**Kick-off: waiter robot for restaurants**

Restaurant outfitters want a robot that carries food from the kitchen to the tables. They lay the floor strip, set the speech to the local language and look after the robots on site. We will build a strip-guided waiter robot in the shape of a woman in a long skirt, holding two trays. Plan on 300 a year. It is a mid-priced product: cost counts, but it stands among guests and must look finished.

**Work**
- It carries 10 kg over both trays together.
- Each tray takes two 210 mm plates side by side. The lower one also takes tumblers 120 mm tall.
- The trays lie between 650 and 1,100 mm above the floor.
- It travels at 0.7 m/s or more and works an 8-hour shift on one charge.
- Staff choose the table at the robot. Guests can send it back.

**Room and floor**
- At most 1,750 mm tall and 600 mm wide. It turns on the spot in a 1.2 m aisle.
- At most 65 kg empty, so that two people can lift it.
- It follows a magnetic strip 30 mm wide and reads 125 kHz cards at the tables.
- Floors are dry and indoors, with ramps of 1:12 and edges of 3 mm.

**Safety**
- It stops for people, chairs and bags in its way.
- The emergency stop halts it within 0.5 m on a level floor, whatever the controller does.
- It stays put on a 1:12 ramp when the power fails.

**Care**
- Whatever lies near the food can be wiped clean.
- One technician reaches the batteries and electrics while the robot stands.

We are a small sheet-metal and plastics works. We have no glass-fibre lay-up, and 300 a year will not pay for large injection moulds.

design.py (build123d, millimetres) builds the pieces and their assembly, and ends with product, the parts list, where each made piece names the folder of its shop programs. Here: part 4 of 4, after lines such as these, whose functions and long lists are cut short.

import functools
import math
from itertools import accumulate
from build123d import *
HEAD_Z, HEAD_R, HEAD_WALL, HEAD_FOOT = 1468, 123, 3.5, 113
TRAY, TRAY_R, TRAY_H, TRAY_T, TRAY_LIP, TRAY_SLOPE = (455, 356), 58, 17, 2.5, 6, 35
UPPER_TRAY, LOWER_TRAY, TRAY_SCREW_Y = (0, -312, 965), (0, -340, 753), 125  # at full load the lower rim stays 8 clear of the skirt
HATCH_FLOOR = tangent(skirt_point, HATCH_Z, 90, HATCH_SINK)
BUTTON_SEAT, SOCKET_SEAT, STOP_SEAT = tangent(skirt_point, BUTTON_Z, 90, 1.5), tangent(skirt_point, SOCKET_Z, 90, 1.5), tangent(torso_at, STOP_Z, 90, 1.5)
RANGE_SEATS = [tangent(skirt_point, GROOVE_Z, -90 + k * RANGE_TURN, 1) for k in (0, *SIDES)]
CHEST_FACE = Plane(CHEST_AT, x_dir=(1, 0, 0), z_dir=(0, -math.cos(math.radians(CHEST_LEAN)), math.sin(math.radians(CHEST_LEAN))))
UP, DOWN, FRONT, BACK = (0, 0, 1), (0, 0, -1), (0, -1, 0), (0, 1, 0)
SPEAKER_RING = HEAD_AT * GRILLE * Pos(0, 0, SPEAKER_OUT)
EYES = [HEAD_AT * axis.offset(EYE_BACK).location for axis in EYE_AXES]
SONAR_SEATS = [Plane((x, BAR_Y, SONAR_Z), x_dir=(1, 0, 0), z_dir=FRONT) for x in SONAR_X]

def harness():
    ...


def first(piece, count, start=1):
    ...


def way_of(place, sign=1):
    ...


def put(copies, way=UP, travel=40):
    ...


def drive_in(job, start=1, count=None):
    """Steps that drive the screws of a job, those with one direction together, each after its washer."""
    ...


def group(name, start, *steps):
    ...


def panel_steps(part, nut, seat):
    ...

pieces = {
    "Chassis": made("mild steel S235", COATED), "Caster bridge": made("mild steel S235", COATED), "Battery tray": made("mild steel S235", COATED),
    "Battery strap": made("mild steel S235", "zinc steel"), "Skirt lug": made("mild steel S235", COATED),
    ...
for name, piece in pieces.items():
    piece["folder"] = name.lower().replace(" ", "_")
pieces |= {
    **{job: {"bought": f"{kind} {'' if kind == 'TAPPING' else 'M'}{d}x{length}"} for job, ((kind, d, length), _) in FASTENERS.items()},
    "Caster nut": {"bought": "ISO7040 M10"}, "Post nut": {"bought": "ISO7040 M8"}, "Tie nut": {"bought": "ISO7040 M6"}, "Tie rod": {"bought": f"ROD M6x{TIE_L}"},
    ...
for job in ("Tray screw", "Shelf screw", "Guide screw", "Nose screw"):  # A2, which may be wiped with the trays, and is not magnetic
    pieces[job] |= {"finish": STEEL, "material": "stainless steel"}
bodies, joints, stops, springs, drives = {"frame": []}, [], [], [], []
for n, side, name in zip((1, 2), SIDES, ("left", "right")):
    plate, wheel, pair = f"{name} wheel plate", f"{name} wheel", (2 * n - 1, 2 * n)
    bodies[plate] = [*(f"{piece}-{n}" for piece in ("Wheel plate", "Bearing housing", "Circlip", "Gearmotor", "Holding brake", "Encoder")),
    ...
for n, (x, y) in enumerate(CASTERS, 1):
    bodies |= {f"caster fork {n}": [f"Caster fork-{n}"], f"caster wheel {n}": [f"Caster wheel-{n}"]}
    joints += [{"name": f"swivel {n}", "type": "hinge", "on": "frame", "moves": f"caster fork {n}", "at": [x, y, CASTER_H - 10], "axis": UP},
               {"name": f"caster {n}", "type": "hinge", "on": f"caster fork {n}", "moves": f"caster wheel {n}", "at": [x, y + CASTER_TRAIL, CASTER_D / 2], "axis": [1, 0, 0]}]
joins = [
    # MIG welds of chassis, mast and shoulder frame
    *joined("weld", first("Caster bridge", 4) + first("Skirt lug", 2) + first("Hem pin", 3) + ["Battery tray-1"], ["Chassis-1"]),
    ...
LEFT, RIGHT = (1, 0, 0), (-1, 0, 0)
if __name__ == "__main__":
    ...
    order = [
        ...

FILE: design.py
        # Each battery gets its fused lead and boots on the bench. It goes in and out at the back, under the middle deck, and is only plugged in there
        *(group(f"battery {n}", f"Battery-{n}", put([f"Battery fuse-{n}", f"Battery socket-{n}"]), *drive_in("Terminal screw", 2 * n - 1, 2),
                put(first("Terminal boot", 2, 2 * n - 1))) for n in (1, 2)),
        *({"put": [copy], "path": [[0, 0, lift], [0, 220, 0]]} for copy, lift in (("@battery 1", 11), ("@battery 2", 11), ("Battery strap-1", 30))),
        put(first("Tie nut", 2, 3), UP, 150), put(first("Battery plug", 2), UP, 15),
        group("shoulder frame", "Shoulder beam-1", put(first("Upright", 2) + first("Arm tube", 2), DOWN), put("Shoulder foot-1", DOWN), put("Neck post-1"), put("Neck flange-1"),
              put(first("Stud", 2), LEFT), put(first("Stud", 2, 3), RIGHT), put(first("Stud", 3, 5), BACK)),
        put("@shoulder frame"), *drive_in("Waist screw"), put(first("Arm rib", 2), BACK), put(first("Wrist rib", 2)),
        *(put(f"Tube bush-{n}", way) for n, way in enumerate((RIGHT, LEFT, LEFT, RIGHT), 1)),
        *(step for side, out, inward in (("Left", LEFT, RIGHT), ("Right", RIGHT, LEFT)) for step in (put(f"{side} arm outer-1", out, 60), put(f"{side} arm inner-1", inward, 45))),
        *(group(f"block {n}", f"Shell block-{n}", put(f"Insert-{n}", BACK if n <= 4 else DOWN, 12)) for n in range(1, 8)),
        *(put(f"@block {n}") for n in (5, 6, 7)), *drive_in("Torso screw"),
        group("chest", "Torso front-1", put(first("Seam tab", 2, 7), BACK), put("Screen mount-1", way_of(CHEST_FACE.location)),
              put(["Chest screen-1", "Chest screen glass-1"], way_of(CHEST_FACE.location)), *drive_in("Chest screen screw")),
        put("@chest", FRONT, 420), *(put(f"@block {n}", FRONT) for n in range(1, 5)), *drive_in("Skirt screw"),
        group("apron", "Skirt front-1", put(first("Seam tab", 6), BACK),
              *(step for n, part in enumerate(("Range finder-1", "Sonar-1", "Sonar-2")) for step in panel_steps(part, f"Sensor nut-{n + 1}", RANGE_SEATS[n]))),
        put("@apron", FRONT, 400),
        *(group(f"side {n}", f"{side} side plate-1", put(f"Saddle-{n}", inward, 60), put(f"{side} switch box-1", out))
          for n, side, out, inward in ((1, "Left", LEFT, RIGHT), (2, "Right", RIGHT, LEFT))),
        group("carrier", first("Cross rail", 2), put("Tray rail-1", LEFT), put("Tray rail-2", RIGHT), put("Sensor bar-1"), put("@side 1", LEFT, 60), put("@side 2", RIGHT, 60),
              put(first("Switch standoff", 2), RIGHT, 26), put(first("Switch standoff", 2, 3), LEFT, 26),
              *(step for n, seat in enumerate(SONAR_SEATS) for step in panel_steps(f"Sonar-{n + 3}", f"Sensor nut-{n + 4}", seat))),
        # The saddles slide over the hands' studs up to their stops; the carrier then hangs level by itself while its screws go in
        put("@carrier", FRONT, 220), *drive_in("Carrier screw"),
        put("Cable bush-1", LEFT), put("Cable bush-2", RIGHT), put("Touch switch-1", LEFT), put("Touch switch-2", RIGHT), *drive_in("Switch screw"),
        put(["Switch front-1", "Switch light-1"], LEFT), put(["Switch front-2", "Switch light-2"], RIGHT),
        # The lower tray is screwed to its frame on the bench, slides in on the side plates' flanges, and is screwed from below
        group("shelf", first("Cross rail", 2, 3), put("Tray rail-3", LEFT), put("Tray rail-4", RIGHT), put("Tray-2"), *drive_in("Tray screw", 5, 4)),
        put("@shelf", FRONT, 330), *drive_in("Shelf screw"), put("Tray-1", FRONT, 360), *drive_in("Tray screw", 1, 4),
        group("head plate", "Head plate-1", put(first("Clinch nut", 4), UP, 10)),
        group("speaker", "Speaker bracket-1", put("Speaker-1", way_of(SPEAKER_RING, -1)), *drive_in("Speaker screw")),
        group("visor", "Visor-1", *(put(f"Eye {part}-{n}", way_of(EYES[n - 1], -1), 20) for part in ("lens", "board") for n in (1, 2)), *drive_in("Eye screw")),
        group("head", "Head-1", {"put": ["@head plate"], "path": [[0, 0, 110], [0, -170, 0]]}, put("Neck-1", DOWN), *drive_in("Head screw"),
              {"put": ["@speaker"], "path": [[120 * v for v in way_of(SPEAKER_RING, -1)], [0, -170, 0]]}, put("@visor", FRONT, 90)),
        put("@head"), *drive_in("Neck screw"),
        # The two covers go on last. For service their five screws come out at the back: the upper one is drawn off, and the lower lifted off its hem pins
        group("upper cover", "Torso back-1", put(["Rear screen-1", "Rear screen glass-1"], BACK), *drive_in("Rear screen screw"),
              *panel_steps("Stop button-1", "Stop nut-1", STOP_SEAT)),
        group("lower cover", "Skirt back-1", put(first("Nut strip", 2), FRONT),
              *panel_steps("Power button-1", "Panel nut-1", BUTTON_SEAT), *panel_steps("Charging socket-1", "Panel nut-2", SOCKET_SEAT)),
        put(first("Shell block", 3, 8)), put("@lower cover", BACK, 300), put("@upper cover", BACK, 150), *drive_in("Cover screw"),
        {"put": ["Scarf-1"], "in_place": "tied"},
        put("Hatch-1", way_of(HATCH_FLOOR.location)), *drive_in("Hatch screw"), put(first("Dish", 2), UP, 20), put(first("Pancake", 2), UP, 20),
    ]

    def swivels(angle):
        return {f"swivel {n}": angle for n in range(1, 5)}

    product = {
        "name": "Strip-guided waiter robot with two trays",
        "yearly": 300,
        "pieces": pieces,
        "bodies": bodies,
        "joins": joins,
        "joints": joints,
        "stops": stops,
        "springs": springs,
        "drives": drives,
        "rolls": {"along": FRONT, "wheels": [["left wheel", "Wheel tread-1"], ["right wheel", "Wheel tread-2"], *([f"caster {n}", f"Caster wheel-{n}"] for n in range(1, 5))]},
        "tools": [{"on": "Tray-1", "at": [0, UPPER_TRAY[1], UPPER_TRAY[2] + TRAY_T], "payload_kg": 10}],  # 10 kg is for both trays together
        "carries": [{"on": ["Tray-1"], "newtons": 59}, {"on": ["Tray-2"], "newtons": 39}],
        # 24 V, 10 A: two batteries in series, each with a 15 A fuse at its plus terminal and a keyed plug; breaker, terminal block.
        # 24 V drives, 10 A: terminal block, a contact of each drive relay in series, one two-core lead to each driver board (5 A limit). Each motor's
        #   lead passes both relays too. The drivers report current and faults: the controller allows the limit for two seconds, then stops both wheels.
        #   It takes the limit only to start and to climb an edge, and brakes with the rated current at most.
        #   From behind the power button, 100 ohm charge the drivers' capacitors before the relays close, so that these switch 1 V and no inrush.
        # 24 V, 5 A: rail fuse, power button, converter. The main board measures the batteries behind that button, and shows and calls out their charge.
        # 24 V brakes, 0.2 A: rail fuse, terminal block, release switch, a make contact of each drive relay in series, and back by that switch's
        #   terminals to one two-core lead for each brake.
        # 29 V, 3 A: charging socket, blocking diode, rail fuse; the diode keeps the socket's pins dead and a reversed charger out. The charger's
        #   plug grounds the third pin, which tells the controller and by itself holds the drive relays off.
        # 12 V, 5 A: converter, main board. The board feeds both screens, the voice module with its speaker, the eye boards, and on RS-485 the
        #   guide sensors, card reader, range finder, sonars and touch switches. One lead runs through each arm and is plugged into the touch switch;
        #   that side's sonars are plugged in beside it, so the carrier comes off at two plugs. The sonars' leads branch at their plugs.
        # 5 V, 0.5 A: made on the main board for its controller, the radio, both encoders and the drivers' reference.
        # The leads of sensors, screens, switches and motors have several cores. The ground is tied to the frame at a screw of the upper deck.
        # The harness's ring lugs, its ties on the mast, and its plug and service loop at each cover are not drawn
        # On the main board no two sockets take the same plug, unless they carry the same pins: the six of the bus, the two drivers', the two encoders'.
        # Each break contact of the stop button lies in the coil circuit of one relay, the first at its plus and the second at its minus, so that no
        #   short in the lead holds both. Either relay alone cuts the drives and leaves the logic on. A break contact of each reports back, and the
        #   controller closes neither unless both have dropped. A released relay takes each motor off its driver and the current off both brakes,
        #   whose springs then stop the robot and hold it on a ramp of 1:12; so does any loss of power. The controller drops the relays to park.
        # To push the robot on a level floor, the release switch behind the hatch feeds the brakes past the relays and the power button. Its
        #   second contact then opens the first relay's coil circuit, so that the robot cannot drive until the switch is set back.
        "cables": harness(),
        "order": order,
        "show": [{"light": True, "seconds": 0.4}, {"move": {"roll": 500}, "seconds": 2},
                 {"move": {"left suspension": 8, "right suspension": 8}, "seconds": 0.3}, {"move": {"left suspension": 0, "right suspension": 0}, "seconds": 0.3},
                 {"move": swivels(360), "seconds": 1.2}, {"move": {"roll": 1000}, "seconds": 2}],
        "spec": {"grams": 50000, "size": [None, None, HEAD_Z + HEAD_R], "volts": 24, "watts": 64, "run_hours": 8},
    }
